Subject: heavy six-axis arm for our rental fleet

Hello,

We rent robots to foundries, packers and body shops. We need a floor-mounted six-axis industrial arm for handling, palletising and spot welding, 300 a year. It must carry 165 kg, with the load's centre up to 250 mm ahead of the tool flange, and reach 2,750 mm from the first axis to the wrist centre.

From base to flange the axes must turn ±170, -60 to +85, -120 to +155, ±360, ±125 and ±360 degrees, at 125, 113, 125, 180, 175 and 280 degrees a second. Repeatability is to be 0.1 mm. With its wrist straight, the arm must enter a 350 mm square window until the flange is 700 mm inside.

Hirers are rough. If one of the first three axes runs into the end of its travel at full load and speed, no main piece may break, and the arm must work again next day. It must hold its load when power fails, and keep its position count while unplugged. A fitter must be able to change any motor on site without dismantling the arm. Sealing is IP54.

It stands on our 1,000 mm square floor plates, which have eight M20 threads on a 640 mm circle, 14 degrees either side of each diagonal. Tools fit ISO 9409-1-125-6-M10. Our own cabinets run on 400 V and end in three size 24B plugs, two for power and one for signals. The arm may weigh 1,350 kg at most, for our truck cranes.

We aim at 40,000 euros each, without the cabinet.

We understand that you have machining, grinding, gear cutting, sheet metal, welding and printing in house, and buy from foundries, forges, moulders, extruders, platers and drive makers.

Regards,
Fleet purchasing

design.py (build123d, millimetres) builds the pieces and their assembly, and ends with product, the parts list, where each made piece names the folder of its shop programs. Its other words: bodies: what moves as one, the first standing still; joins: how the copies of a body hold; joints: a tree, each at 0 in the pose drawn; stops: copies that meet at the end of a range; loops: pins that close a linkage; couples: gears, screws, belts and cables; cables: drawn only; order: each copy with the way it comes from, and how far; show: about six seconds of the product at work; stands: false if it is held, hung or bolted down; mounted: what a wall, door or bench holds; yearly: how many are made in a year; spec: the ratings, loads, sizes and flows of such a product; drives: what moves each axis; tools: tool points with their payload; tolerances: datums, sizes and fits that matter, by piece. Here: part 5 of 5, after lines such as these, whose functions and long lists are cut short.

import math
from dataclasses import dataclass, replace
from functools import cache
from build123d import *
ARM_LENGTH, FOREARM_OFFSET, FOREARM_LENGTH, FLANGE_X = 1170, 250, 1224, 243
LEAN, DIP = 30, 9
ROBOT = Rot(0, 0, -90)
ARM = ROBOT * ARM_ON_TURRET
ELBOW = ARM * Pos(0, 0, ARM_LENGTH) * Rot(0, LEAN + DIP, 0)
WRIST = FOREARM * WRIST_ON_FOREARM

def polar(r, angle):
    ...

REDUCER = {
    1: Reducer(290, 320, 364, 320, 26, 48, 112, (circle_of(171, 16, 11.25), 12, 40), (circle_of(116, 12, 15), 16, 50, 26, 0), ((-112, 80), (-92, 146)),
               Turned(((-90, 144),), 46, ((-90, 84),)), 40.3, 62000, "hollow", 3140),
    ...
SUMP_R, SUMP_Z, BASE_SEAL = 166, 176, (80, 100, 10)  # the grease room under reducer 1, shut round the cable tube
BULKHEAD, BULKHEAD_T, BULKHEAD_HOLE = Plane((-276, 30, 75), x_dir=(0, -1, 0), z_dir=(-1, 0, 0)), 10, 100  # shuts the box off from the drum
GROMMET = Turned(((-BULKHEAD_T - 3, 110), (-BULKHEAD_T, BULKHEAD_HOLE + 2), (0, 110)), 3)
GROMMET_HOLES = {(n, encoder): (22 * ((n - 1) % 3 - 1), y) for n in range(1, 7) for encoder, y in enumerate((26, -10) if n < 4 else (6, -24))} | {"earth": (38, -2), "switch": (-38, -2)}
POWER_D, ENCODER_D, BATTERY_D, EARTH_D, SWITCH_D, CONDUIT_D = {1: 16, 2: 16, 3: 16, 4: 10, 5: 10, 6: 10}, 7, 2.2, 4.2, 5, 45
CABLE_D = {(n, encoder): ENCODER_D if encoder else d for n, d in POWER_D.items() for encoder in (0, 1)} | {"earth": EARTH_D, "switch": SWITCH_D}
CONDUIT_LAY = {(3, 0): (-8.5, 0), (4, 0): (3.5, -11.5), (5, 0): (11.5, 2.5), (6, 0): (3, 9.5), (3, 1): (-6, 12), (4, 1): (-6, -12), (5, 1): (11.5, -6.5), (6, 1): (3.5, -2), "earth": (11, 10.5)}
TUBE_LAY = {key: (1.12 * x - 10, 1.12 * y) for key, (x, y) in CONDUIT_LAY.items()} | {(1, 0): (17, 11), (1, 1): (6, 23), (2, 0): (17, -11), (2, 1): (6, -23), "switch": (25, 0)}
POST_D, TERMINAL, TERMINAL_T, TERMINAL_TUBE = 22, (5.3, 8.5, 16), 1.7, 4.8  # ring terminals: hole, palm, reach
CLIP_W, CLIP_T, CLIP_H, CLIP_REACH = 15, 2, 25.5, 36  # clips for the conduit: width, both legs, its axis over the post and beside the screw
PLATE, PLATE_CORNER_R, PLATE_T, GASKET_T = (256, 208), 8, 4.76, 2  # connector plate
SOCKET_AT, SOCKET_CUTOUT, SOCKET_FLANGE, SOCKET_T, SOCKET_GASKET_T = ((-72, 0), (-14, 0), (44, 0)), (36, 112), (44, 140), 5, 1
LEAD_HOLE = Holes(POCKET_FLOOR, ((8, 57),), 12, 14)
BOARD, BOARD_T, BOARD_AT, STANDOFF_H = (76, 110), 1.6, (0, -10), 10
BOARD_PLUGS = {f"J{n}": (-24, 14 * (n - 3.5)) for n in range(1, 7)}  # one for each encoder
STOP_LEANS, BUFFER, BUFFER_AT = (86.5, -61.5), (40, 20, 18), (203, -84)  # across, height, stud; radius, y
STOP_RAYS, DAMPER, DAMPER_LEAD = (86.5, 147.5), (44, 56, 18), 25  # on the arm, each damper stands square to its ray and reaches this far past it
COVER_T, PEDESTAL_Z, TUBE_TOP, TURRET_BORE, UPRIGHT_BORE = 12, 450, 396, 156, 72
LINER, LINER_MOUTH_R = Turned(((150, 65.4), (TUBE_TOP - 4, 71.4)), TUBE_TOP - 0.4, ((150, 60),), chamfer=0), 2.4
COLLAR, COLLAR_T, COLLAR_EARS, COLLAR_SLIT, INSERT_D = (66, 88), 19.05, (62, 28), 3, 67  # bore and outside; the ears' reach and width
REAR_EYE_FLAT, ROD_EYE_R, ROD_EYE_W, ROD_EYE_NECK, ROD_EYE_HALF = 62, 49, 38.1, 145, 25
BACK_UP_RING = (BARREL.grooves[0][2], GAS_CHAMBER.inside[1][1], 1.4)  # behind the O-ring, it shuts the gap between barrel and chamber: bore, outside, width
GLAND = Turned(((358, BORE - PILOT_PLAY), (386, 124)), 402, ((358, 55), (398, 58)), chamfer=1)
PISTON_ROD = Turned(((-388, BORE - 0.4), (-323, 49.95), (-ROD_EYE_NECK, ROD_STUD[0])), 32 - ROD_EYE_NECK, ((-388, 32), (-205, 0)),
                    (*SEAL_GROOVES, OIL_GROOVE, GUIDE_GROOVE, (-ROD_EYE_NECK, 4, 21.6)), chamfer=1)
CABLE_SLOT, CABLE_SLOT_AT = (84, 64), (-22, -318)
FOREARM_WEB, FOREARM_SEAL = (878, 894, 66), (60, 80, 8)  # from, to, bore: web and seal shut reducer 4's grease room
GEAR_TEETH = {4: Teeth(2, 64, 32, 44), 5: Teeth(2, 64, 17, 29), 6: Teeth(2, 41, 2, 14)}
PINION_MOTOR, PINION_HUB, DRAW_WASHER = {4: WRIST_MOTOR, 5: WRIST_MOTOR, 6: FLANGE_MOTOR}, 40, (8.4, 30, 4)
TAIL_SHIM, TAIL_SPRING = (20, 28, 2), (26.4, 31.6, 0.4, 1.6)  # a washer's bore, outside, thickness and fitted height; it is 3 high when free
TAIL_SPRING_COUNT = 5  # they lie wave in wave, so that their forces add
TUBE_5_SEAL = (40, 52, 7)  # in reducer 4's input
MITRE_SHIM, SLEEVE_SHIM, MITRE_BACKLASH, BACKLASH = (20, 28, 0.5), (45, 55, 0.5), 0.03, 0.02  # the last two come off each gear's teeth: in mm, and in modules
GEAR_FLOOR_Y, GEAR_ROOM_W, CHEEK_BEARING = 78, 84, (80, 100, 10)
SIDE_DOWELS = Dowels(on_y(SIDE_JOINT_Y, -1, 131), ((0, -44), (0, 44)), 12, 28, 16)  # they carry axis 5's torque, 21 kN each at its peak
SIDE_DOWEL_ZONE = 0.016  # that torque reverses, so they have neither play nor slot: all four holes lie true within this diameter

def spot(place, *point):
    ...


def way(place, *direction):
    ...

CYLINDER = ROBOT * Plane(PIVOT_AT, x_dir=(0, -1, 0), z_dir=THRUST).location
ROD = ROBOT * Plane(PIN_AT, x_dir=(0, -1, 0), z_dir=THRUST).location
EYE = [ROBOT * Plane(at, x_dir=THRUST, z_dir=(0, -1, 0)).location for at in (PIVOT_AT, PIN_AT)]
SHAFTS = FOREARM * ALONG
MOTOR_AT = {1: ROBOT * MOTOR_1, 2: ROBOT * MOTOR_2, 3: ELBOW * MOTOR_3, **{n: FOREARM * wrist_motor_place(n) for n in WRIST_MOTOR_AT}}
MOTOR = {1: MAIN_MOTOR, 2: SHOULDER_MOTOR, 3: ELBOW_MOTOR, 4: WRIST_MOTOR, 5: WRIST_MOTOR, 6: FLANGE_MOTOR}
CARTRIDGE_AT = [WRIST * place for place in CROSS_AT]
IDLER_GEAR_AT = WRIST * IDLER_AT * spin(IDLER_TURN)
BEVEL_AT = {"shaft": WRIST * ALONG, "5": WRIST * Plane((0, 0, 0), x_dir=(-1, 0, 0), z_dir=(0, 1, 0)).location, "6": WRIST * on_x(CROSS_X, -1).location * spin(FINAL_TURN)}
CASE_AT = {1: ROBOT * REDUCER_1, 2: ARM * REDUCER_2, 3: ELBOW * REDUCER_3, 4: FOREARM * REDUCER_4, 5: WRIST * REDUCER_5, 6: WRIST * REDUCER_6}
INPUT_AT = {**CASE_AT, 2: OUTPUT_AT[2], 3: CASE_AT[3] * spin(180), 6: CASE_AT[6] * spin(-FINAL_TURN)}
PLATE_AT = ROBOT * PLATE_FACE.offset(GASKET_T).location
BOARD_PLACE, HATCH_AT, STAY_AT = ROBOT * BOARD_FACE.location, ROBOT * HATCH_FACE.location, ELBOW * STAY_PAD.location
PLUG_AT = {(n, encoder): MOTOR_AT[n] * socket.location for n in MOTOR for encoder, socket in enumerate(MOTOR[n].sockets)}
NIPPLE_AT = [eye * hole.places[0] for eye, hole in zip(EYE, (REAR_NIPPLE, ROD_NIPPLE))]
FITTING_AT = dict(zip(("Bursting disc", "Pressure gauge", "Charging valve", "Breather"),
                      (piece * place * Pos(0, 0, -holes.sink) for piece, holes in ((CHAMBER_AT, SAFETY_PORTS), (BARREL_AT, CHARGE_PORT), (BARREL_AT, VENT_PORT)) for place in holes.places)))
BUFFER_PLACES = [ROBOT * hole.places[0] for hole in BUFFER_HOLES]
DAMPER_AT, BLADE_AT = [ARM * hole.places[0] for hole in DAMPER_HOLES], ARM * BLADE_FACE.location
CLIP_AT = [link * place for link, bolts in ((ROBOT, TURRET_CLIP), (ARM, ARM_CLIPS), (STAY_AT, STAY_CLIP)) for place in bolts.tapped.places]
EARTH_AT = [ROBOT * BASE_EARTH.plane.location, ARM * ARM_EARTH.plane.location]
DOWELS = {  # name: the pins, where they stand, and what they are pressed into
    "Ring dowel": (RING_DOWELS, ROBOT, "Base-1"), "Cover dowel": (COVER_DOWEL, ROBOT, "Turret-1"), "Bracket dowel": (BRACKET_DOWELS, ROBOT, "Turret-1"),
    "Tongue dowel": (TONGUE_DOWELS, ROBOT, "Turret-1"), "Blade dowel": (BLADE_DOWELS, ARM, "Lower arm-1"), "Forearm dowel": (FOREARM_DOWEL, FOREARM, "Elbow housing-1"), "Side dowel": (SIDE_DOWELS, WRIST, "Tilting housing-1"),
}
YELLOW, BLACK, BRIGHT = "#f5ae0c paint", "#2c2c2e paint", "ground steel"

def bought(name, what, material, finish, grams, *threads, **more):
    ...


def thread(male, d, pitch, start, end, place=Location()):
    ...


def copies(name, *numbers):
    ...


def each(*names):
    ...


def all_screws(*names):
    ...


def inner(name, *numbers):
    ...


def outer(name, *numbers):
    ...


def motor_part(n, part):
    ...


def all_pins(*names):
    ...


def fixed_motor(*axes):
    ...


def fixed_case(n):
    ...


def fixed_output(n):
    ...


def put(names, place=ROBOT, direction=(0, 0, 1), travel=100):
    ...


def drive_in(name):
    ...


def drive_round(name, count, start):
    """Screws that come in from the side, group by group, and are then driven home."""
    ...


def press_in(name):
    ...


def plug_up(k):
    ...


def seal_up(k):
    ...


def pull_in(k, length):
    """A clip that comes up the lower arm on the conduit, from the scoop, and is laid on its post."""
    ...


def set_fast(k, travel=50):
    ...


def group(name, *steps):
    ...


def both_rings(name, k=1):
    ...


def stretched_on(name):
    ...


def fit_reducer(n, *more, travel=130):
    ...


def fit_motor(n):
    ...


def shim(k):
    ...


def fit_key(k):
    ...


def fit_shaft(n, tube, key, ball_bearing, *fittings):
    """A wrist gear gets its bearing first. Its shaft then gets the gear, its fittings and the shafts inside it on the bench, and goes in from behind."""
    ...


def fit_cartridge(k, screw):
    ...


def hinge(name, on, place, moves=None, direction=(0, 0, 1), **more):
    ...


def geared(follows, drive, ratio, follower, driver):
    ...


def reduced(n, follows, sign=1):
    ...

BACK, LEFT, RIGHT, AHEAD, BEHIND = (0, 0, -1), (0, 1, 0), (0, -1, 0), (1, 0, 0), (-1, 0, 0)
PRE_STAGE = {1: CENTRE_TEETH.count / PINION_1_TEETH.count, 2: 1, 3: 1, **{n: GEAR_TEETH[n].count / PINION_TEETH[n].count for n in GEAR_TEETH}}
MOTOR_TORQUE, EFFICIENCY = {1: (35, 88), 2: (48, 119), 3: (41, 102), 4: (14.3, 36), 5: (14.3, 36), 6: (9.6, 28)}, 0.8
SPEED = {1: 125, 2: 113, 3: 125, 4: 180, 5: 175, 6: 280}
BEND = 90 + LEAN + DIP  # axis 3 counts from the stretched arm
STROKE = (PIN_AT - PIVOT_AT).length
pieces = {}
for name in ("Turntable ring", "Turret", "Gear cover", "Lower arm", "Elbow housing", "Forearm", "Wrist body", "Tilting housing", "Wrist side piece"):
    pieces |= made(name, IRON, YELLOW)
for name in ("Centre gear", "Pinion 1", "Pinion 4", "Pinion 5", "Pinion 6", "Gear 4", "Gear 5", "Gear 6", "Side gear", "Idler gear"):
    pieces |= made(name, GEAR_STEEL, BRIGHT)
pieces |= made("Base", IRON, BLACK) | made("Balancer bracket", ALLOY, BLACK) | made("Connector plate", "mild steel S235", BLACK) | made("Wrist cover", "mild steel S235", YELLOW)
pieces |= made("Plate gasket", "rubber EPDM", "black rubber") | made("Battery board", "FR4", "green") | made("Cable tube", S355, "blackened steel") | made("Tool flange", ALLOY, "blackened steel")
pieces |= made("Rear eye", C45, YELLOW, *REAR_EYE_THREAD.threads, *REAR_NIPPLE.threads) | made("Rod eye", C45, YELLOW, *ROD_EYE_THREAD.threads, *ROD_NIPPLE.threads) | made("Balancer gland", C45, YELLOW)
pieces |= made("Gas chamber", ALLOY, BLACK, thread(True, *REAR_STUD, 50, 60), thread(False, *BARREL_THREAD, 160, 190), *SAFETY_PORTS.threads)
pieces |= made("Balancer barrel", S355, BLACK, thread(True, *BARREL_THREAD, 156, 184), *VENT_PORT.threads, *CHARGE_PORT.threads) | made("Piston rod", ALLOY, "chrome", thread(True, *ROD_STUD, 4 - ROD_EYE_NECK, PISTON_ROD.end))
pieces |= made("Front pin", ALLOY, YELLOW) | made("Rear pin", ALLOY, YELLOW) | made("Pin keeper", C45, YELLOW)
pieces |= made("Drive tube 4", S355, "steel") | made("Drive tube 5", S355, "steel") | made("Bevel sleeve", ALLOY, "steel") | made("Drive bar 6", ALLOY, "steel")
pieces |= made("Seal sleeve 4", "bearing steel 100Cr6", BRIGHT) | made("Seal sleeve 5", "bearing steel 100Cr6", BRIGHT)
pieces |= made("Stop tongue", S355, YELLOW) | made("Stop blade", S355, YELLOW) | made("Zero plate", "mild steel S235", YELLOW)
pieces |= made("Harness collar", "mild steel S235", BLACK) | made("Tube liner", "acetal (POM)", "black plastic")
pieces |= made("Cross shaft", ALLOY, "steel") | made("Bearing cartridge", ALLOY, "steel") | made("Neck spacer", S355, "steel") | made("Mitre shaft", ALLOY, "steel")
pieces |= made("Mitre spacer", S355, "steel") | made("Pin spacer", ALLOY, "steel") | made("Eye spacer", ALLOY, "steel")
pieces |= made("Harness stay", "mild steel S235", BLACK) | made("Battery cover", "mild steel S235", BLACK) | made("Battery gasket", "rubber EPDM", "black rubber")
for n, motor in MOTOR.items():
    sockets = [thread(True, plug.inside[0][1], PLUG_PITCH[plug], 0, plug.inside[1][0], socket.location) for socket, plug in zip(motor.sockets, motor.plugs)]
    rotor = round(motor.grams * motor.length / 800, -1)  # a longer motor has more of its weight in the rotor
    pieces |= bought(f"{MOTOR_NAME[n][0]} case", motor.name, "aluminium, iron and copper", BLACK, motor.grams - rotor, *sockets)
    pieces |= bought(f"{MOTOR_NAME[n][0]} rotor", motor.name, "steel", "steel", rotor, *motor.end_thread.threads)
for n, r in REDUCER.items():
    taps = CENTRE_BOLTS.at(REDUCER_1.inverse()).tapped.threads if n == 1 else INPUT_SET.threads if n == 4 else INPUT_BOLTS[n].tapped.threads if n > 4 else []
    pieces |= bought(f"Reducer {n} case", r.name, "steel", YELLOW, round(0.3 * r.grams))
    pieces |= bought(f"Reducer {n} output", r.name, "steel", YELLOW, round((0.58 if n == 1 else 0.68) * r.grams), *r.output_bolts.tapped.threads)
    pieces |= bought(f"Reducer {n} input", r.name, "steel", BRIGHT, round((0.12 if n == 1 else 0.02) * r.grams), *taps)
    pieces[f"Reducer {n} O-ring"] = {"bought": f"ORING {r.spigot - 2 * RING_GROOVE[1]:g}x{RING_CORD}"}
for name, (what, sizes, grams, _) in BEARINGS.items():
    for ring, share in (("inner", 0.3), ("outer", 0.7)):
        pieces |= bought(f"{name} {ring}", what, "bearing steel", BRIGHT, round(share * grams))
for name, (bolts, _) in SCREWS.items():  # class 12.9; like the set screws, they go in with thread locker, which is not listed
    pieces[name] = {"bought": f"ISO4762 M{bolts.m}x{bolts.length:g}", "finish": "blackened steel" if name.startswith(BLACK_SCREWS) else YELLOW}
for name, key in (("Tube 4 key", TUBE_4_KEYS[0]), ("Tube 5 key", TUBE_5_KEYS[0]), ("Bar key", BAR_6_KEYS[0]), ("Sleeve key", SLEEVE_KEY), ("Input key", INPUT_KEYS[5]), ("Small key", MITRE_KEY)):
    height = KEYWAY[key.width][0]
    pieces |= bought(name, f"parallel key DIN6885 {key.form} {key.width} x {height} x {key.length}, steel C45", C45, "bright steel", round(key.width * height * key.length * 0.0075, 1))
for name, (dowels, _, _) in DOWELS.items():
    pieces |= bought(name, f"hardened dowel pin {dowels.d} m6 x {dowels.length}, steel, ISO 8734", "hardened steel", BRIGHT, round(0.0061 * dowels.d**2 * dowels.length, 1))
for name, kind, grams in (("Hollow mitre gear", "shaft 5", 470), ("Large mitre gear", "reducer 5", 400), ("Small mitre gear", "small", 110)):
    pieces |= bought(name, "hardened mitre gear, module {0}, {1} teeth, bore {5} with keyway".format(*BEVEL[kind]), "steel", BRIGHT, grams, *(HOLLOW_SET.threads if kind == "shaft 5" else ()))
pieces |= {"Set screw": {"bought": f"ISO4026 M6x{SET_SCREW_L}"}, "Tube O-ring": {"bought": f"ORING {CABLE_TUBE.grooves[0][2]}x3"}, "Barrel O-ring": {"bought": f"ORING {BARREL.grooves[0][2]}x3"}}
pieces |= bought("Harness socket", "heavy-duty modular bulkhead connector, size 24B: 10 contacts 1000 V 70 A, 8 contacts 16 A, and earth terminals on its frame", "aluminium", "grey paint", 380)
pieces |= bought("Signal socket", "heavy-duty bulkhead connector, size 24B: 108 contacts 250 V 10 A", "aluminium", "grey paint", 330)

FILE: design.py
pieces |= bought("Socket gasket", "flange gasket for a size 24B bulkhead housing, NBR", "rubber NBR", "black rubber", 2.5)
pieces |= bought("Cable grommet", "split cable-entry grommet for a 100 hole, 14 cables, EPDM, with strain relief", "rubber EPDM", "black rubber", 135)
pieces |= bought("Clamp insert", "split multi-hole cable insert 67 x 19, punched for 14 cables, NBR", "rubber NBR", "black rubber", 55)
pieces |= bought("Motor plug", "keyed circular plug M23, 630 V 30 A", "zinc", "black plastic", 70, thread(False, 23, 1, 2, 11))
pieces |= bought("Power plug", "keyed circular plug M40, 630 V 70 A, with two brake contacts", "zinc", "black plastic", 180, thread(False, 40, 1.5, 2, 13))
pieces |= bought("Standoff", "brass board pillar M3, 10 high, with stud 4.5", "brass", "brass", 2.2, thread(True, 3, 0.5, -0.75, -4.5), thread(False, 3, 0.5, 10, 4))
pieces |= bought("Charging valve", "nitrogen charging valve M10 x 1, 250 bar", "steel", "blackened steel", 18, thread(True, 10, 1, 0, -8))
pieces |= bought("Breather", "membrane breather plug M10 x 1, IP67", "steel", "blackened steel", 14, thread(True, 10, 1, 0, -8))
pieces |= bought("Bursting disc", "bursting disc plug M10 x 1, 250 bar", "steel", "blackened steel", 15, thread(True, 10, 1, 0, -8))
pieces |= bought("Pressure gauge", "back-entry pressure gauge 40 with pressure switch, 0 to 250 bar, opens under 120 bar, 24 V 0.5 A, M10 x 1", "stainless steel", "steel", 90, thread(True, 10, 1, 0, -8))
pieces |= bought("Grease nipple", "grease nipple M10x1, DIN 71412 A, straight", "zinc steel", "zinc steel", 6.1, thread(True, 10, 1, 0, -5.5))
pieces |= bought("Stop buffer", "polyurethane stop buffer 40 x 20, on a steel plate with stud M8 x 18", "polyurethane rubber and steel", "#f5ae0c plastic", 55, thread(True, 8, 1.25, 0, -BUFFER[2]))
pieces |= bought("Crash damper", "one-shot steel crash damper 44 x 56, 100 kN over 36 mm, stud M12 x 18", "steel", YELLOW, 260, thread(True, 12, 1.75, 0, -DAMPER[2]))
pieces |= bought("Grease plug", "screw plug DIN908 M20x1.5, steel, hexagon socket 10", "mild steel S235", YELLOW, 45, thread(True, 20, 1.5, 0, -14))
pieces |= bought("Rod bush", "wrapped composite bush 50 x 55 x 40", "mild steel strip with sintered bronze and PTFE lining", "tin-plated steel", 124)
pieces |= bought("Rod wiper", "rod wiper 50 x 58 x 4", "rubber", "black rubber", 2) | bought("Piston seal", "piston seal for bore 63 and groove 53 x 8, polyurethane, 400 bar", "rubber", "black rubber", 7)
for name, sizes, grams in (("Wrist seal", CHEEK_BEARING, 40), ("Base seal", BASE_SEAL, 40), ("Forearm seal", FOREARM_SEAL, 20), ("Input seal", TUBE_5_SEAL, 9)):
    pieces |= bought(name, "rotary shaft seal {} x {} x {}, type A, nbr".format(*sizes), "rubber", "black rubber", grams)
pieces |= bought("Circlip", "shaft circlip DIN 471 20 x 1.2, groove 19 x 1.3", "spring steel", "blackened spring steel", 1.3)
pieces |= bought("End washer", "shaft end washer 6.6 x 26 x 2", "steel", "zinc steel", 7.8) | bought("Idler spacer", "shim ring 12 x 18 x 1, steel, DIN 988", "steel", "steel", 1.1)
pieces |= bought("Idler screw", "shoulder screw ISO7379 12 x 16, M10", "steel", "blackened steel", 40, thread(True, 10, 1.5, -16, -32))
pieces |= bought("Bore circlip", "bore circlip DIN 472 32 x 1.2, groove 33.7 x 1.3", "spring steel", "blackened spring steel", 2.3)
pieces |= bought("Pinion washer", "shaft end washer 10.5 x 40 x 4", "steel", "zinc steel", 37)
pieces |= bought("Draw washer", "shaft end washer {} x {} x {}".format(*DRAW_WASHER), "steel", "zinc steel", 20)
for name, sizes, grams in (("Mitre shim", MITRE_SHIM, 1.2), ("Sleeve shim", SLEEVE_SHIM, 3.1), ("Tail shim", TAIL_SHIM, 4.7)):
    pieces |= bought(name, "shim ring {} x {} x {}, steel, DIN 988".format(*sizes), "steel", "steel", grams)
pieces |= bought("Tail spring", "wave spring washer for bearing 6201, 31.6 x 26.4 x 0.4, 50 N", "spring steel", "bright steel", 0.744, flexible=True)
TAIL_SPRINGS = copies("Tail spring", *range(1, TAIL_SPRING_COUNT + 1))
pieces |= bought("Bar guide", "guide strip 1.5 x 25, PTFE with bronze, cut for a groove of 21.5", "PTFE", "brown plastic", 8, flexible=True)
pieces |= bought("Oil felt", "felt strip 9 x 12, cut to half a ring for bore 63, soaked in oil", "felt", "grey felt", 6)
pieces |= bought("Guide ring", "piston guide strip 1.5 x 9.5, PTFE with bronze, cut for bore 63", "PTFE", "brown plastic", 8, flexible=True)
pieces |= bought("Back-up ring", "back-up ring {} x {} x {}, PTFE, scarf-cut, 400 bar".format(*BACK_UP_RING), "PTFE", "white plastic", 2.7, flexible=True)
pieces |= bought("Taper plug", "taper screw plug DIN906 M10x1, steel, hexagon socket 5", "mild steel S235", YELLOW, 3.9, thread(True, 10, 1, 0, -8))
pieces |= bought("Lock washer", "toothed lock washer DIN 6798 A 5.3", "spring steel", "zinc steel", 0.25)
pieces |= bought("Conduit clip", "rubber-lined pipe clip DIN 3016-1, 45 x 15, M6", "steel", "zinc steel", 32)
pieces |= bought("Earth terminal", "bare ring terminal 4 mm2, M5", "copper, tinned", "tin", 1.5)

bodies = {
    "base": each("Base"),

    "turret": [*each("Turret", "Gear cover", "Cable tube", "Tube O-ring", "Balancer bracket", "Rear pin", "Eye spacer", "Pin keeper", "Stop tongue", "Zero plate"), *fixed_output(1), *fixed_output(2), *fixed_motor(1, 2),
               *all_screws("Cover", "Tube", "Bracket", "Keeper", "Turret clip", "Tongue", "Zero", "Collar", "Pinch"), *all_pins("Cover dowel", "Bracket dowel", "Tongue dowel"), *inner("Thin", 1), *inner("Pin"),
               *copies("Stop buffer", 1, 2), *copies("Taper plug", 1, 2), "Grease plug-9", *each("Conduit clip", "Tube liner", "Harness collar", "Clamp insert")],
    "centre gear": [*each("Centre gear", "Reducer 1 input"), *all_screws("Centre"), *outer("Thin", 1)],
    "motor 1": [motor_part(1, "rotor"), *each("Pinion 1", "Pinion washer", "Input 1 screw")],
    "motor 2": [motor_part(2, "rotor"), *each("Reducer 2 input", "Input 2 screw")],
    "lower arm": [*each("Lower arm", "Front pin", "Pin spacer", "Stop blade"), *fixed_case(2), *fixed_output(3), *all_screws("Pin", "Blade", "Arm clip", "Arm earth"), *inner("Rod"), *copies("Grease plug", 1, 2, 3, 4),
                  *copies("Crash damper", 1, 2), *all_pins("Blade dowel"), *copies("Conduit clip", 2, 3), "Earth terminal-2", "Lock washer-2"],
    "balancer": [*each("Rear eye", "Grease nipple", "Gas chamber", *FITTING_AT, "Balancer barrel", "Barrel O-ring", "Back-up ring", "Balancer gland", "Rod bush", "Rod wiper"), *all_screws("Gland"), *outer("Pin")],
    "piston": [*each("Piston rod", "Guide ring", "Rod eye"), *copies("Piston seal", 1, 2), *copies("Oil felt", 1, 2), *outer("Rod"), "Grease nipple-2"],
    "motor 3": [motor_part(3, "rotor"), *each("Reducer 3 input", "Input 3 screw")],
    "forearm": [*each("Elbow housing", "Forearm", "Forearm dowel", "Forearm seal", "Harness stay"), *fixed_case(3), *fixed_case(4), *fixed_motor(3, 4, 5, 6), *all_screws("Forearm", "Stay", "Stay clip"),
                *outer("Nose"), *outer("Tail"), *TAIL_SPRINGS, *copies("Grease plug", 5, 6, 7, 8), *copies("Taper plug", 7, 8), "Conduit clip-4"],
    **{f"motor {n}": [motor_part(n, "rotor"), f"Pinion {n}-1", f"Draw washer-{n - 3}", f"Pinion {n} screw-1"] for n in (4, 5, 6)},
    "shaft 4": [*each("Drive tube 4", "Gear 4", "Seal sleeve 4", "Reducer 4 input", "Input seal"), *copies("Tube 4 key", 1, 2), *copies("Set screw", 1, 4), *inner("Nose"), *outer("Gear")],
    "shaft 5": [*each("Drive tube 5", "Gear 5", "Seal sleeve 5", "Bevel sleeve", "Sleeve shim", "Sleeve key", "Hollow mitre gear"), *copies("Tube 5 key", 1, 2), *copies("Set screw", 2, 5),
                *inner("Gear"), *inner("Neck", 1, 2), *outer("Hub"), *outer("Bar", 1, 2)],
    "shaft 6": [*each("Drive bar 6", "Gear 6", "Mitre shaft", "Mitre spacer", "Mitre screw", "Small mitre gear", "Mitre shim", "End washer", "Small key", "Tail shim"), *copies("Bar key", 1, 2),
                *copies("Bar guide", 1, 2), "Set screw-3", *inner("Hub"), *inner("Tail"), *inner("Bar", 1, 2)],
    "wrist": [*each("Wrist body", "Neck spacer", "Bearing cartridge"), *fixed_output(4), *fixed_case(5), *all_screws("Trunnion"), *outer("Neck", 1, 2), *outer("Shaft", 1, 2), *inner("Thin", 2), "Taper plug-3"],
    "input 5": [*each("Reducer 5 input", "Input key", "Large mitre gear", "Input 5 screw"), "Mitre shim-5", "End washer-2"],
    "tilt": [*each("Tilting housing", "Wrist side piece", "Wrist cover", "Wrist seal", "Idler spacer", "Idler screw"), "Bearing cartridge-2", *fixed_output(5), *fixed_case(6),
             *all_screws("Cartridge", "Side", "Wrist cover"), *all_pins("Side dowel"), *outer("Thin", 2), *outer("Shaft", 3, 4), *inner("Idler"), *copies("Taper plug", 4, 5, 6)],
    **{f"cross shaft {k}": [f"Cross shaft-{k}", f"Side gear-{k}", f"Small mitre gear-{k + 1}", f"Mitre shim-{k + 1}", *copies("Small key", 2 * k, 2 * k + 1),
                            *copies("Circlip", 2 * k - 1, 2 * k), *inner("Shaft", 2 * k - 1, 2 * k)] for k in (1, 2)},
    "idler": [*each("Idler gear", "Bore circlip"), *outer("Idler")],
    "input 6": [*each("Reducer 6 input", "Input 6 screw"), "Small mitre gear-4", "Mitre shim-4", "Small key-6", "End washer-3"],
    "flange": ["Tool flange-1", *fixed_output(6)],
}

PRESSED = [  # bush, sleeve, wiper and seals are sold oversize and drawn as fitted; the grommet is also held by its two lips
    (outer("Thin", 1), "Centre gear-1"), (outer("Thin", 2), "Tilting housing-1"), (outer("Pin"), "Rear eye-1"), (outer("Rod"), "Rod eye-1"),
    (inner("Nose"), "Gear 4-1"), (outer("Gear"), "Gear 4-1"), (inner("Gear"), "Gear 5-1"), (outer("Hub"), "Gear 5-1"), (inner("Hub"), "Gear 6-1"), (inner("Neck", 1, 2), "Bevel sleeve-1"), (outer("Bar", 2), "Bevel sleeve-1"),
    (outer("Nose"), "Forearm-1"), (outer("Shaft", 1, 2), "Bearing cartridge-1"), (outer("Shaft", 3, 4), "Bearing cartridge-2"), (outer("Idler"), "Idler gear-1"),
    (each("Hollow mitre gear"), "Bevel sleeve-1"), (each("Rod bush", "Rod wiper"), "Balancer gland-1"), (each("Wrist seal"), "Tilting housing-1"), (each("Cable grommet", "Base seal"), "Base-1"),
    (inner("Tail"), "Drive bar 6-1"), (each("Seal sleeve 4"), "Drive tube 4-1"), (each("Seal sleeve 5"), "Drive tube 5-1"),
    (each("Forearm seal"), "Forearm-1"), (each("Input seal"), "Reducer 4 input-1"), *((all_pins(name), seat) for name, (_, _, seat) in DOWELS.items()),
]

# Joint faces round grease get liquid gasket and plugs get sealant.
# Gears 6, 5 and 4 are each pressed home with a forked spacer between the gear's face and its bearing's outer ring, so that no press force passes a ball; the fork then draws out sideways.
# The harness is pulled in with its clips; last come grease and the balancer's gas. None of these is a step of the order
order = [
    {"put": ["Base-1"]}, put("Base seal-1", travel=70), seal_up(9), press_in("Ring dowel"), put("Turntable ring-1"), drive_in("Ring"), *fit_reducer(1),
    group("turret", {"put": ["Turret-1"]}, press_in("Tongue dowel"), put("Stop tongue-1", ROBOT, BEHIND), drive_in("Tongue"), put("Zero plate-1", ROBOT, AHEAD, 30), drive_in("Zero"),
          *(put(f"Stop buffer-{k}", place, travel=25) for k, place in enumerate(BUFFER_PLACES, 1)), plug_up(9)),
    put("@turret"), drive_in("Output 1"), put("Centre gear-1"), drive_in("Centre"), put(both_rings("Thin", 1)), press_in("Cover dowel"), put("Gear cover-1", travel=90),
    group("cable tube", {"put": ["Cable tube-1"]}, stretched_on("Tube O-ring-1")), put("@cable tube", travel=260), drive_in("Cover"), drive_in("Tube"), seal_up(1), seal_up(2), put("Tube liner-1", travel=260),
    group("collar", {"put": ["Harness collar-1"]}, put("Clamp insert-1", travel=25), drive_in("Pinch")), put("@collar", travel=30), drive_in("Collar"), *fit_motor(1),
    group("lower arm", {"put": ["Lower arm-1"]}, *fit_reducer(2), plug_up(2), plug_up(4), *(put(f"Crash damper-{k}", place, travel=22) for k, place in enumerate(DAMPER_AT, 1)),
          press_in("Blade dowel"), put("Stop blade-1", BLADE_AT, travel=30), drive_in("Blade")),
    put("@lower arm", ROBOT, RIGHT, 300), drive_in("Output 2"), *fit_motor(2), put("Input 2 screw-1", ROBOT, RIGHT, 160), plug_up(1),
    group("elbow", {"put": ["Elbow housing-1"]}, *(plug_up(k) for k in (5, 6, 7, 8)), press_in("Forearm dowel"), *fit_reducer(3)),
    put("@elbow", ROBOT, LEFT), drive_in("Output 3"), *fit_motor(3), put("Input 3 screw-1", ROBOT, RIGHT, 180), plug_up(3),
    group("tilt", {"put": ["Tilting housing-1"]}, *(seal_up(k) for k in (4, 5, 6)), press_in("Side dowel"), put(both_rings("Thin", 2), WRIST, RIGHT, 30), put("Wrist seal-1", WRIST, RIGHT, 20), *fit_cartridge(2, "Cartridge"),
          *fit_reducer(6, shim(4), fit_key(6), put("Small mitre gear-4", CASE_AT[6], BACK, 30), put("End washer-3", CASE_AT[6], BACK, 10), drive_in("Input 6")), put("Tool flange-1", SHAFTS, travel=20), drive_in("Output 6")),
    group("wrist", {"put": ["Wrist body-1"]}, seal_up(3), *fit_cartridge(1, "Trunnion"),
          group("bevel sleeve", {"put": ["Bevel sleeve-1"]}, put(both_rings("Neck", 1), SHAFTS, BACK, 30), put("Neck spacer-1", SHAFTS, travel=170), put(both_rings("Neck", 2), SHAFTS, travel=130),
                group("mitre shaft", {"put": ["Mitre shaft-1"]}, put(both_rings("Bar", 1), SHAFTS, travel=130), put("Mitre spacer-1", SHAFTS, travel=120)), put("@mitre shaft", SHAFTS, BACK, 210),
                put(both_rings("Bar", 2), SHAFTS, travel=30), shim(1), fit_key(1), put("Sleeve shim-1", SHAFTS, travel=60), put("Sleeve key-1", SHAFTS, AHEAD, 12), put("Hollow mitre gear-1", SHAFTS, travel=60), set_fast(5),
                put("Small mitre gear-1", SHAFTS, travel=30), put("End washer-1", SHAFTS, travel=10), drive_in("Mitre")),
          put("@bevel sleeve", SHAFTS, BACK, 220), *fit_reducer(5, shim(5), put("Input key-1", INPUT_AT[5], AHEAD, 12), put("Large mitre gear-1", CASE_AT[5], BACK, 40), put("End washer-2", CASE_AT[5], BACK, 15), drive_in("Input 5")),
          put("@tilt", WRIST, LEFT, 250), put(copies("Side gear", 1, 2), WRIST, LEFT, 40), stretched_on("Circlip-1"), stretched_on("Circlip-3"), put("Idler spacer-1", WRIST, LEFT, 40),
          group("idler", {"put": ["Idler gear-1"]}, put(both_rings("Idler"), WRIST, LEFT, 20), stretched_on("Bore circlip-1")), put("@idler", WRIST, LEFT, 40), put("Idler screw-1", WRIST, LEFT, 50),
          put("Wrist cover-1", WRIST, LEFT, 20), drive_in("Wrist cover"), put("Wrist side piece-1", WRIST, RIGHT, 40), drive_in("Output 5"), drive_in("Side")),
    group("forearm", {"put": ["Forearm-1"]},
          *fit_shaft(4, "Drive tube 4", "Tube 4 key", "Nose", put("Seal sleeve 4-1", SHAFTS, travel=70),
                     *fit_shaft(5, "Drive tube 5", "Tube 5 key", "Gear", put("Seal sleeve 5-1", SHAFTS, travel=95),
                                *fit_shaft(6, "Drive bar 6", "Bar key", "Hub", put("Tail shim-1", SHAFTS, BACK, 15), put(both_rings("Tail"), SHAFTS, BACK, 15), stretched_on("Bar guide-1"), stretched_on("Bar guide-2")))),
          put("Forearm seal-1", SHAFTS, travel=200), {"put": ["Tube 4 key-2"], "path": [way(SHAFTS, 12, 0, 0), way(SHAFTS, 0, 0, 60)]}, *fit_reducer(4, put("Input seal-1", SHAFTS, travel=60), travel=180),
          set_fast(4, 110), seal_up(7), seal_up(8), put(["Tube 5 key-2", "Bar key-2"], SHAFTS, AHEAD, 12)),
    *[put(washer, SHAFTS, travel=200) for washer in TAIL_SPRINGS],
    put("@forearm", SHAFTS, travel=200), *drive_round("Forearm", 4, 10), put("@wrist", SHAFTS, travel=100), *drive_round("Output 4", 3, 90), *fit_motor(6), *fit_motor(4), *fit_motor(5),
    put("Conduit clip-1", travel=40), drive_in("Turret clip"), pull_in(3, 620), pull_in(2, 230), drive_in("Arm clip"), put("Earth terminal-2", ARM, LEFT, 200),
    put("Lock washer-2", ARM, LEFT, 200), drive_in("Arm earth"), put("Harness stay-1", STAY_AT, travel=20), drive_in("Stay"), put("Conduit clip-4", CLIP_AT[3], travel=20), drive_in("Stay clip"),
    group("balancer", {"put": ["Balancer barrel-1"]},
          group("piston", {"put": ["Piston rod-1"]}, stretched_on("Piston seal-1"), stretched_on("Piston seal-2"), put("Oil felt-1", ROD, AHEAD, 40), put("Oil felt-2", ROD, BEHIND, 40), stretched_on("Guide ring-1")), put("@piston", CYLINDER, BACK, 430),
          stretched_on("Back-up ring-1"), stretched_on("Barrel O-ring-1"), put("Gas chamber-1", CYLINDER, BACK, 70),
          group("gland", {"put": ["Balancer gland-1"]}, put("Rod bush-1", CYLINDER, BACK, 50), put("Rod wiper-1", CYLINDER, travel=10)), put("@gland", CYLINDER, travel=270), drive_in("Gland"),
          put("Rod eye-1", CYLINDER, travel=40), put("Rear eye-1", CYLINDER, BACK, 30), put(both_rings("Pin"), ROBOT, RIGHT, 60), put(both_rings("Rod"), ROBOT, RIGHT, 50),
          put(each("Eye spacer", "Pin spacer"), ROBOT, LEFT, 30), *(put(f"{name}-1", place, travel=20) for name, place in FITTING_AT.items()), *(put(f"Grease nipple-{k}", place, travel=10) for k, place in enumerate(NIPPLE_AT, 1))),
    press_in("Bracket dowel"), put("Balancer bracket-1"), drive_in("Bracket"),
    {"put": ["@balancer"], "path": [way(ROBOT, 0, -2.5, 0), way(ROBOT, -200, 0, 0)], "turn": {"at": spot(EYE[1]), "axis": way(ROBOT, *LEFT), "angle": 20}},
    put("Front pin-1", ROBOT, RIGHT, 150), drive_in("Pin"), put("Rear pin-1", ROBOT, RIGHT, 150), put("Pin keeper-1", ROBOT, LEFT, 20), drive_in("Keeper"),
    group("connector plate", {"put": ["Connector plate-1"]}, put(copies("Socket gasket", 1, 2, 3), PLATE_AT, travel=10), put(["Signal socket-1", *copies("Harness socket", 1, 2)], PLATE_AT, travel=30), drive_in("Socket")),
    put("Earth terminal-1", PLATE_AT, travel=140), put("Lock washer-1", PLATE_AT, travel=140), drive_in("Base earth"),
    put("Plate gasket-1", PLATE_AT, travel=10), put("@connector plate", PLATE_AT, travel=60), drive_in("Plate"), stretched_on("Cable grommet-1"),
    put(copies("Standoff", 1, 2, 3, 4), HATCH_AT, travel=45), put("Battery board-1", HATCH_AT, travel=30), drive_in("Board"),
    put("Battery gasket-1", HATCH_AT, travel=10), put("Battery cover-1", HATCH_AT, travel=10), drive_in("Hatch"),
]

# The cabinet (left out) feeds the three sockets in the base. Its six servo drivers hang on a 560 V DC link from the 400 V mains, behind a 40 A breaker; its stop buttons open two
# contactors in that supply and take the 24 V off the brakes, which close by their springs. It has no fans or limit switches on the arm: the encoders keep the limits, and stops lie behind those of axes 1 to 3.
#   Power socket 1: motors 1, 2, 3: one driver each, 18, 25 and 21 A rated, 45, 62 and 52 A peak. 4 x 6 mm2 for 90 C each (40 A; 26 A for motor 3 in the conduit), contacts and M40 plugs for 70 A.
#   Power socket 2: motors 4, 5, 6: one driver each, 7.5 A rated and 19 A peak; 4 x 1.5 mm2 (8.5 A in the conduit), M23 plugs for 30 A.
#   Each of the two: nine phases on its ten large contacts. 24 V 6 A brake rail: one switched output and 2 x 0.75 mm2 for each brake (1.2 A or 0.8 A), in its motor's power cable, on six of the eight small ones.
#                   Earth, on the frame: each motor's fourth core earths its case and the link under it; base and lower arm have 4 mm2 wires and screws of their own.
#   Signal socket:  5 V 1.2 A and an RS-485 pair from each driver to its encoder, and a pair from the winding's thermistor, which trips that driver; one screened cable each, with a battery pair.
#                   The balancer's pressure switch: 24 V 10 mA by 2 x 0.5 mm2 to an input of the stop circuit, which halts and brakes the arm when it opens. 56 of 108 contacts.
#   Battery board:  3.6 V, 0.3 mA, a 250 mA fuse for each cell. The leads from J1 to J6 are crimped into the same contacts as the battery pair of their encoder's cable,
#                   so the encoders keep their count of turns with the cabinet off or its plugs pulled.
IN_THE_TUBE = [("turret", ROBOT, (0, 0, z), (0, 0, 1)) for z in (LINER.outside[0][0] - 10, TUBE_TOP + COLLAR_T + 5)]
BASE_LOOP = [("base", ROBOT, (112, 3, 35), (-1, -0.26, 0)), ("base", ROBOT, (187, 102, 36), (0, -1, 0)), ("base", ROBOT, (-3, 214, 61), (0.93, 0.55, 0)), ("base", ROBOT, (-143, 52, 69), (0.9, 0.45, -0.1))]  # from the tube back
OVER_THE_DECK = [("turret", ROBOT, (55, 15, 520), (1, 0.4, 0.75)), ("turret", ROBOT, (140, 110, 568), (0.9, 1, 0.2))]
IN_CLIP = (-CLIP_REACH, 0, CLIP_H)
SHOULDER_LOOP = [("turret", CLIP_AT[0], IN_CLIP, LEFT), ("turret", ROBOT, (430, 158, 562), (1, -0.5, -0.1)), ("turret", ROBOT, (566, 40, 550), (0.7, -1, 0)),
                 ("turret", ROBOT, (618, -200, 570), (0, -1, 0.2)), ("lower arm", ARM, (130, -385, -205), (-0.5, -0.7, 0.9)), ("lower arm", ARM, (40, -425, -50), (-0.55, 0.1, 1)),
                 ("lower arm", ARM, (-16, -360, 120), (-0.15, 0.45, 1))]
UP_THE_ARM = [("lower arm", ARM, (*CABLE_SLOT_AT, 250), (0, 0.05, 1)), *(("lower arm", place, IN_CLIP, RIGHT) for place in CLIP_AT[1:3]), ("lower arm", ARM, (0, CABLE_SLOT_AT[1], 930), (0, -0.02, 1))]
# From the arm's last clip to the stay the conduit is 1,480 long, and takes 1,450 to follow the stay round the arm's back at R135. So its loop swings out ahead and to the right
ELBOW_LOOP = [("lower arm", ARM, (73, -391, 1089), (0.77, -0.46, 0.45)), ("lower arm", ARM, (274, -524, 1104), (0.82, -0.55, 0.17)), ("lower arm", ARM, (446, -552, 1248), (0.51, 0.46, 0.73)),
              ("lower arm", ARM, (373, -280, 1463), (-0.62, 0.55, 0.55)), ("forearm", CLIP_AT[3], IN_CLIP, RIGHT)]
MOTOR_2_BRANCH = [("turret", ROBOT, (240, 205, 606), (1, 0.35, 0)), ("turret", ROBOT, (420, 192, 572), (1, -0.3, -0.05)), ("turret", ROBOT, (546, 150, 672), (0.15, 0.1, 1))]
BRANCH_LAY, BRANCH_D, TAIL_SLEEVE_D = {(2, 0): (-3.5, 0), (2, 1): (8, 0)}, 26, 18


def station(body, place, point, direction):
    return body, (place * Pos(*point)).position, Vector(way(place, *direction)).normalized()


def laid(route, offset=(0, 0)):
    """A cable's stations along the bundle, set off from its middle."""
    side, stations = Vector(1, 0, 0), []
    for body, point, along in (station(*s) for s in route):
        side = (side - along * side.dot(along)).normalized()
        stations.append((body, point + side * offset[0] + along.cross(side) * offset[1], along))
    return stations


def cable(d, stations, finish="black rubber"):
    return {"d": d, "finish": finish, "through": [[body, [round(v, 1) for v in point], [round(v, 3) for v in along]] for body, point, along in stations]}


def socket_pin(k, along, row=0):
    return station("base", PLATE_AT, (SOCKET_AT[k][0] + row, along, PLATE_T + SOCKET_GASKET_T - 16), BACK)


def signal_pin(n):
    return socket_pin(0, 48 - 14 * n)


def up_the_base(key):
    """Through the grommet, round the slack loop, and up the tube through the collar."""
    grommet = [station("base", ROBOT * BULKHEAD.location, (*GROMMET_HOLES[key], z), BACK) for z in (GROMMET.end, GROMMET.outside[0][0])]
    return [*grommet, *laid(IN_THE_TUBE[:1] + BASE_LOOP, TUBE_LAY[key])[::-1], *laid(IN_THE_TUBE, TUBE_LAY[key])[1:]]


def onward(key, route, lay):
    """From the collar over the deck, and into a conduit."""
    whole, k = IN_THE_TUBE[1:] + OVER_THE_DECK + route, 1 + len(OVER_THE_DECK)
    return laid(whole, TUBE_LAY[key])[1:k] + laid(whole, lay.get(key, (0, 0)))[k:]


def earth_wire(k, body, pin, *between):
    return cable(EARTH_D, [socket_pin(*pin), *between, station(body, EARTH_AT[k], (TERMINAL[2], 0, TERMINAL_TUBE / 2), BEHIND)], "green plastic")


def motor_cable(n, encoder):
    key, body = (n, encoder), "turret" if n < 3 else "forearm"
    route = {1: [], 2: MOTOR_2_BRANCH}.get(n, SHOULDER_LOOP + UP_THE_ARM + ELBOW_LOOP)
    pin, plug = signal_pin(n) if encoder else socket_pin(1 + (n > 3), -20 * ((n - 1) % 3)), station(body, PLUG_AT[key], (0, 0, MOTOR[n].plugs[encoder].end), BACK)
    return cable(CABLE_D[key], [pin, *up_the_base(key), *onward(key, route, CONDUIT_LAY | BRANCH_LAY), *(station(body, *s) for s in TAILS[n][encoder]), plug])


def battery_lead(n, at):
    """From the board, through the pocket's floor, to its encoder's contacts in the signal socket."""
    hole, (body, pin, inward) = LEAD_HOLE.places[0] * Pos(*polar(3.2, 60 * n)), signal_pin(n)
    route = [station("base", BOARD_PLACE, (*at, BOARD_T + 7), (0, 0, 1)), station("base", BOARD_PLACE, (at[0] + n, at[1] + 10, BOARD_T + 17), (0.2, 1, 0)),
             *(station("base", ROBOT * hole, (0, 0, z), BACK) for z in (12, -LEAD_HOLE.depth))]
    return cable(BATTERY_D, [*route, (body, pin, -inward)], "red plastic")


BEHIND_THE_MOTORS = [(ELBOW, (-235, -10, 470), (-0.45, 1, -0.2)), (ELBOW, (-285, 110, 350), (-0.1, 0.45, -1))]
TAILS = {  # from the bundle to each motor's power and encoder plug
    1: ([(ROBOT, (188, 299, 584), (-0.1, 1, 0.07)), (ROBOT, (83, 389, 594), (-1, 0, 0))], [(ROBOT, (130, 240, 630), (-0.6, 1, 0.5)), (ROBOT, (35, 290, 668), (-1, 0, 0))]),
    2: ([], [(ROBOT, (496, 212, 732), (-0.8, 0.6, 0.4))]),
    3: ([*BEHIND_THE_MOTORS, (ELBOW, (-235, 85, 85), (0.4, -0.2, -1))], [*BEHIND_THE_MOTORS, (ELBOW, (-190, 140, 70), (0.6, 0.1, -1))]),
    4: ([(ELBOW, (-154, -104, 464), (-0.05, 1, 0))], [(ELBOW, (-195, -92, 455), (-1, 0.7, -0.6))]),
    5: ([(ELBOW, (-172, -15, 492), (0.1, 1, 0))], [(ELBOW, (-205, -10, 468), (-0.3, 1, -0.2))]),
    6: ([*BEHIND_THE_MOTORS, (ELBOW, (-160, 180, 205), (1, 0, -0.6))], [*BEHIND_THE_MOTORS, (ELBOW, (-215, 125, 205), (0.8, -0.2, -1))]),
}
TO_THE_GAUGE = [("turret", ROBOT, (-25, 55, 445), (-1, 0.3, -0.2)), ("turret", ROBOT, (-150, 15, 394), (-1, -0.8, -0.15)), ("turret", ROBOT, (-215, -70, 381), (-0.55, -1, 0)),  # behind the bracket
                ("turret", ROBOT, (-245, -135, 403), (-0.4, -1, 0.2)), ("turret", ROBOT, (-264, -183, 435), (-0.15, -0.3, 1)), ("turret", ROBOT, (-255, -185, 510), (0.3, 0.1, 1)),
                ("turret", ROBOT, (-189, -170, 565), (1, 0, 0.4)), ("balancer", FITTING_AT["Pressure gauge"], (-20, 0, 24), AHEAD)]
cables = [
    *(motor_cable(n, encoder) for n in MOTOR for encoder in (0, 1)),
    *(battery_lead(n, at) for n, at in enumerate(BOARD_PLUGS.values(), 1)),
    earth_wire(0, "base", (2, 40, 8)), earth_wire(1, "lower arm", (1, 40, 8), *up_the_base("earth"), *onward("earth", SHOULDER_LOOP + UP_THE_ARM[:1], CONDUIT_LAY)),
    cable(SWITCH_D, [signal_pin(0), *up_the_base("switch"), *(station(*s) for s in TO_THE_GAUGE)]),
    cable(CONDUIT_D, laid(SHOULDER_LOOP + UP_THE_ARM + ELBOW_LOOP)), cable(BRANCH_D, laid(MOTOR_2_BRANCH)),
    {**motor_cable(5, 0), "d": TAIL_SLEEVE_D, "through": motor_cable(5, 0)["through"][-3:]},  # a sleeve on the branch that arches over the gearbox
]

product = {
    "name": "Six-axis industrial arm, 165 kg payload, 2,750 mm reach",
    "yearly": 300,
    "pieces": pieces,
    "bodies": bodies,
    "joins": [[ring, seat, "press"] for several, seat in PRESSED for ring in several] + [["Clamp insert-1", "Harness collar-1", "clamp"]],

    "joints": [
        hinge("axis 1", "base", CASE_AT[1], "turret", range=[-170, 170]),
        hinge("axis 2", "turret", CASE_AT[2], "lower arm", range=[-60 + LEAN, 85 + LEAN]),
        hinge("axis 3", "lower arm", CASE_AT[3], "forearm", BACK, range=[-120 - BEND, 155 - BEND]),
        hinge("axis 4", "forearm", CASE_AT[4], "wrist", range=[-360, 360]),
        hinge("axis 5", "wrist", CASE_AT[5], "tilt", BACK, range=[-125, 125]),
        hinge("axis 6", "tilt", CASE_AT[6], "flange", range=[-360, 360]),
        hinge("centre gear", "turret", ROBOT * Pos(0, 0, 360)),
        *(hinge(f"motor {n}", "turret" if n < 3 else "forearm", MOTOR_AT[n]) for n in MOTOR),
        # shaft 5 runs in gear 4 and the wrist's neck, shaft 6 in shaft 5, and cross shaft 1 in the wrist body; each is hinged on a link with the same axis
        *(hinge(f"shaft {n}", "forearm", SHAFTS * Pos(0, 0, GEAR_TEETH[n].start)) for n in GEAR_TEETH),
        hinge("input 5", "wrist", BEVEL_AT["5"] * Pos(0, 0, -70)),
        *(hinge(f"cross shaft {k + 1}", "tilt", place * Pos(0, 0, -58)) for k, place in enumerate(CARTRIDGE_AT)),
        hinge("idler", "tilt", IDLER_GEAR_AT * Pos(0, 0, -90)),
        hinge("input 6", "tilt", BEVEL_AT["6"] * Pos(0, 0, -50)),
        hinge("balancer", "turret", EYE[0], range=[-16, 6]),  # it has no stops: the arm's pin swings it within these angles
        {"name": "piston", "type": "slide", "on": "balancer", "moves": "piston", "at": spot(CYLINDER, 0, 0, 380), "axis": way(CYLINDER),
         "range": [round(GLAND.end - STROKE + ROD_EYE_NECK, 1), round(GLAND.outside[0][0] - STROKE - PISTON_ROD.outside[1][0], 1)]},
    ],
    "stops": [{"joint": "axis 1", "at": 170.6 * side, "between": ["Stop tongue-1", "Turntable ring-1"]} for side in (1, -1)]
             + [{"joint": "axis 2", "at": lean + LEAN, "between": [f"Crash damper-{k}", f"Stop buffer-{k}"]} for k, lean in enumerate(STOP_LEANS, 1)]
             + [{"joint": "axis 3", "at": angle - BEND, "between": ["Elbow housing-1", "Stop blade-1"]} for angle in (-121.2, 156.5)],
    "loops": [{"between": ["piston", "lower arm"], "at": spot(EYE[1]), "axis": way(EYE[1])}],
    "couples": [  # the wrist is a differential: shaft 5 also turns with axis 4, and shaft 6 with axes 4 and 5; a couple names one driver
        reduced(1, "centre gear"), geared("motor 1", "centre gear", PRE_STAGE[1], "Pinion 1-1", "Centre gear-1"), reduced(2, "motor 2"), reduced(3, "motor 3"),
        reduced(4, "shaft 4"), reduced(5, "input 5"), reduced(6, "input 6"),
        geared("shaft 5", "input 5", -1, "Hollow mitre gear-1", "Large mitre gear-1"),
        geared("cross shaft 2", "input 6", -1, "Small mitre gear-3", "Small mitre gear-4"),
        geared("idler", "cross shaft 2", -1, "Idler gear-1", "Side gear-2"),
        geared("cross shaft 1", "idler", -1, "Side gear-1", "Idler gear-1"),
        geared("shaft 6", "cross shaft 1", -1, "Small mitre gear-1", "Small mitre gear-2"),
        *(geared(f"motor {n}", f"shaft {n}", -PRE_STAGE[n], f"Pinion {n}-1", f"Gear {n}-1") for n in GEAR_TEETH),
    ],
    "drives": [{"joint": f"axis {n}", "by": [motor_part(n, "case"), motor_part(n, "rotor")], "speed": SPEED[n], "brake": True,
                **{word: min(round(torque * PRE_STAGE[n] * REDUCER[n].ratio * EFFICIENCY, -1), most * REDUCER[n].torque)  # what the motor gives, or the reducer bears
                   for word, torque, most in zip(("rated", "peak"), MOTOR_TORQUE[n], (1, 2.5))},
                **({"with": f"axis {n - 1}"} if n > 4 else {})} for n in MOTOR],  # motor 6 turns with axis 4 too
    "tools": [{"on": "Tool flange-1", "at": spot(WRIST, FLANGE_X, 0, 0), "payload_kg": 165}],
    "tolerances": {name: {"features": [{"at": spot(place, 0, 0, -holes.depth / 2), "size": "H7", "position": SIDE_DOWEL_ZONE} for place in holes.places]}
                   for name, holes in (("Tilting housing", SIDE_DOWELS.tight), ("Wrist side piece", SIDE_DOWELS.loose))},
    "cables": cables,
    "order": order,
    "show": [
        {"move": {"axis 1": -50, "axis 2": 62, "axis 3": -42, "axis 5": 60}, "seconds": 1.4},
        {"move": {"axis 2": 25, "axis 3": -35, "axis 5": 85, "axis 6": 90}, "seconds": 0.8},
        {"move": {"axis 1": 125, "axis 4": 90, "axis 6": -120}, "seconds": 1.6},
        {"move": {"axis 2": 70, "axis 3": -60, "axis 4": 180, "axis 5": -55}, "seconds": 1},
        {"move": {f"axis {n}": 0 for n in MOTOR}, "seconds": 1.4},
    ],
    "stands": False,
    "mounted": ["Base-1"],
    "spec": {"grams": 1200000, "volts": 400, "ip": 54, "mates": [["Tool flange-1", "PCD 125"]], "loads": [{"in": "Gas chamber-1", "bar": 193}]},
}
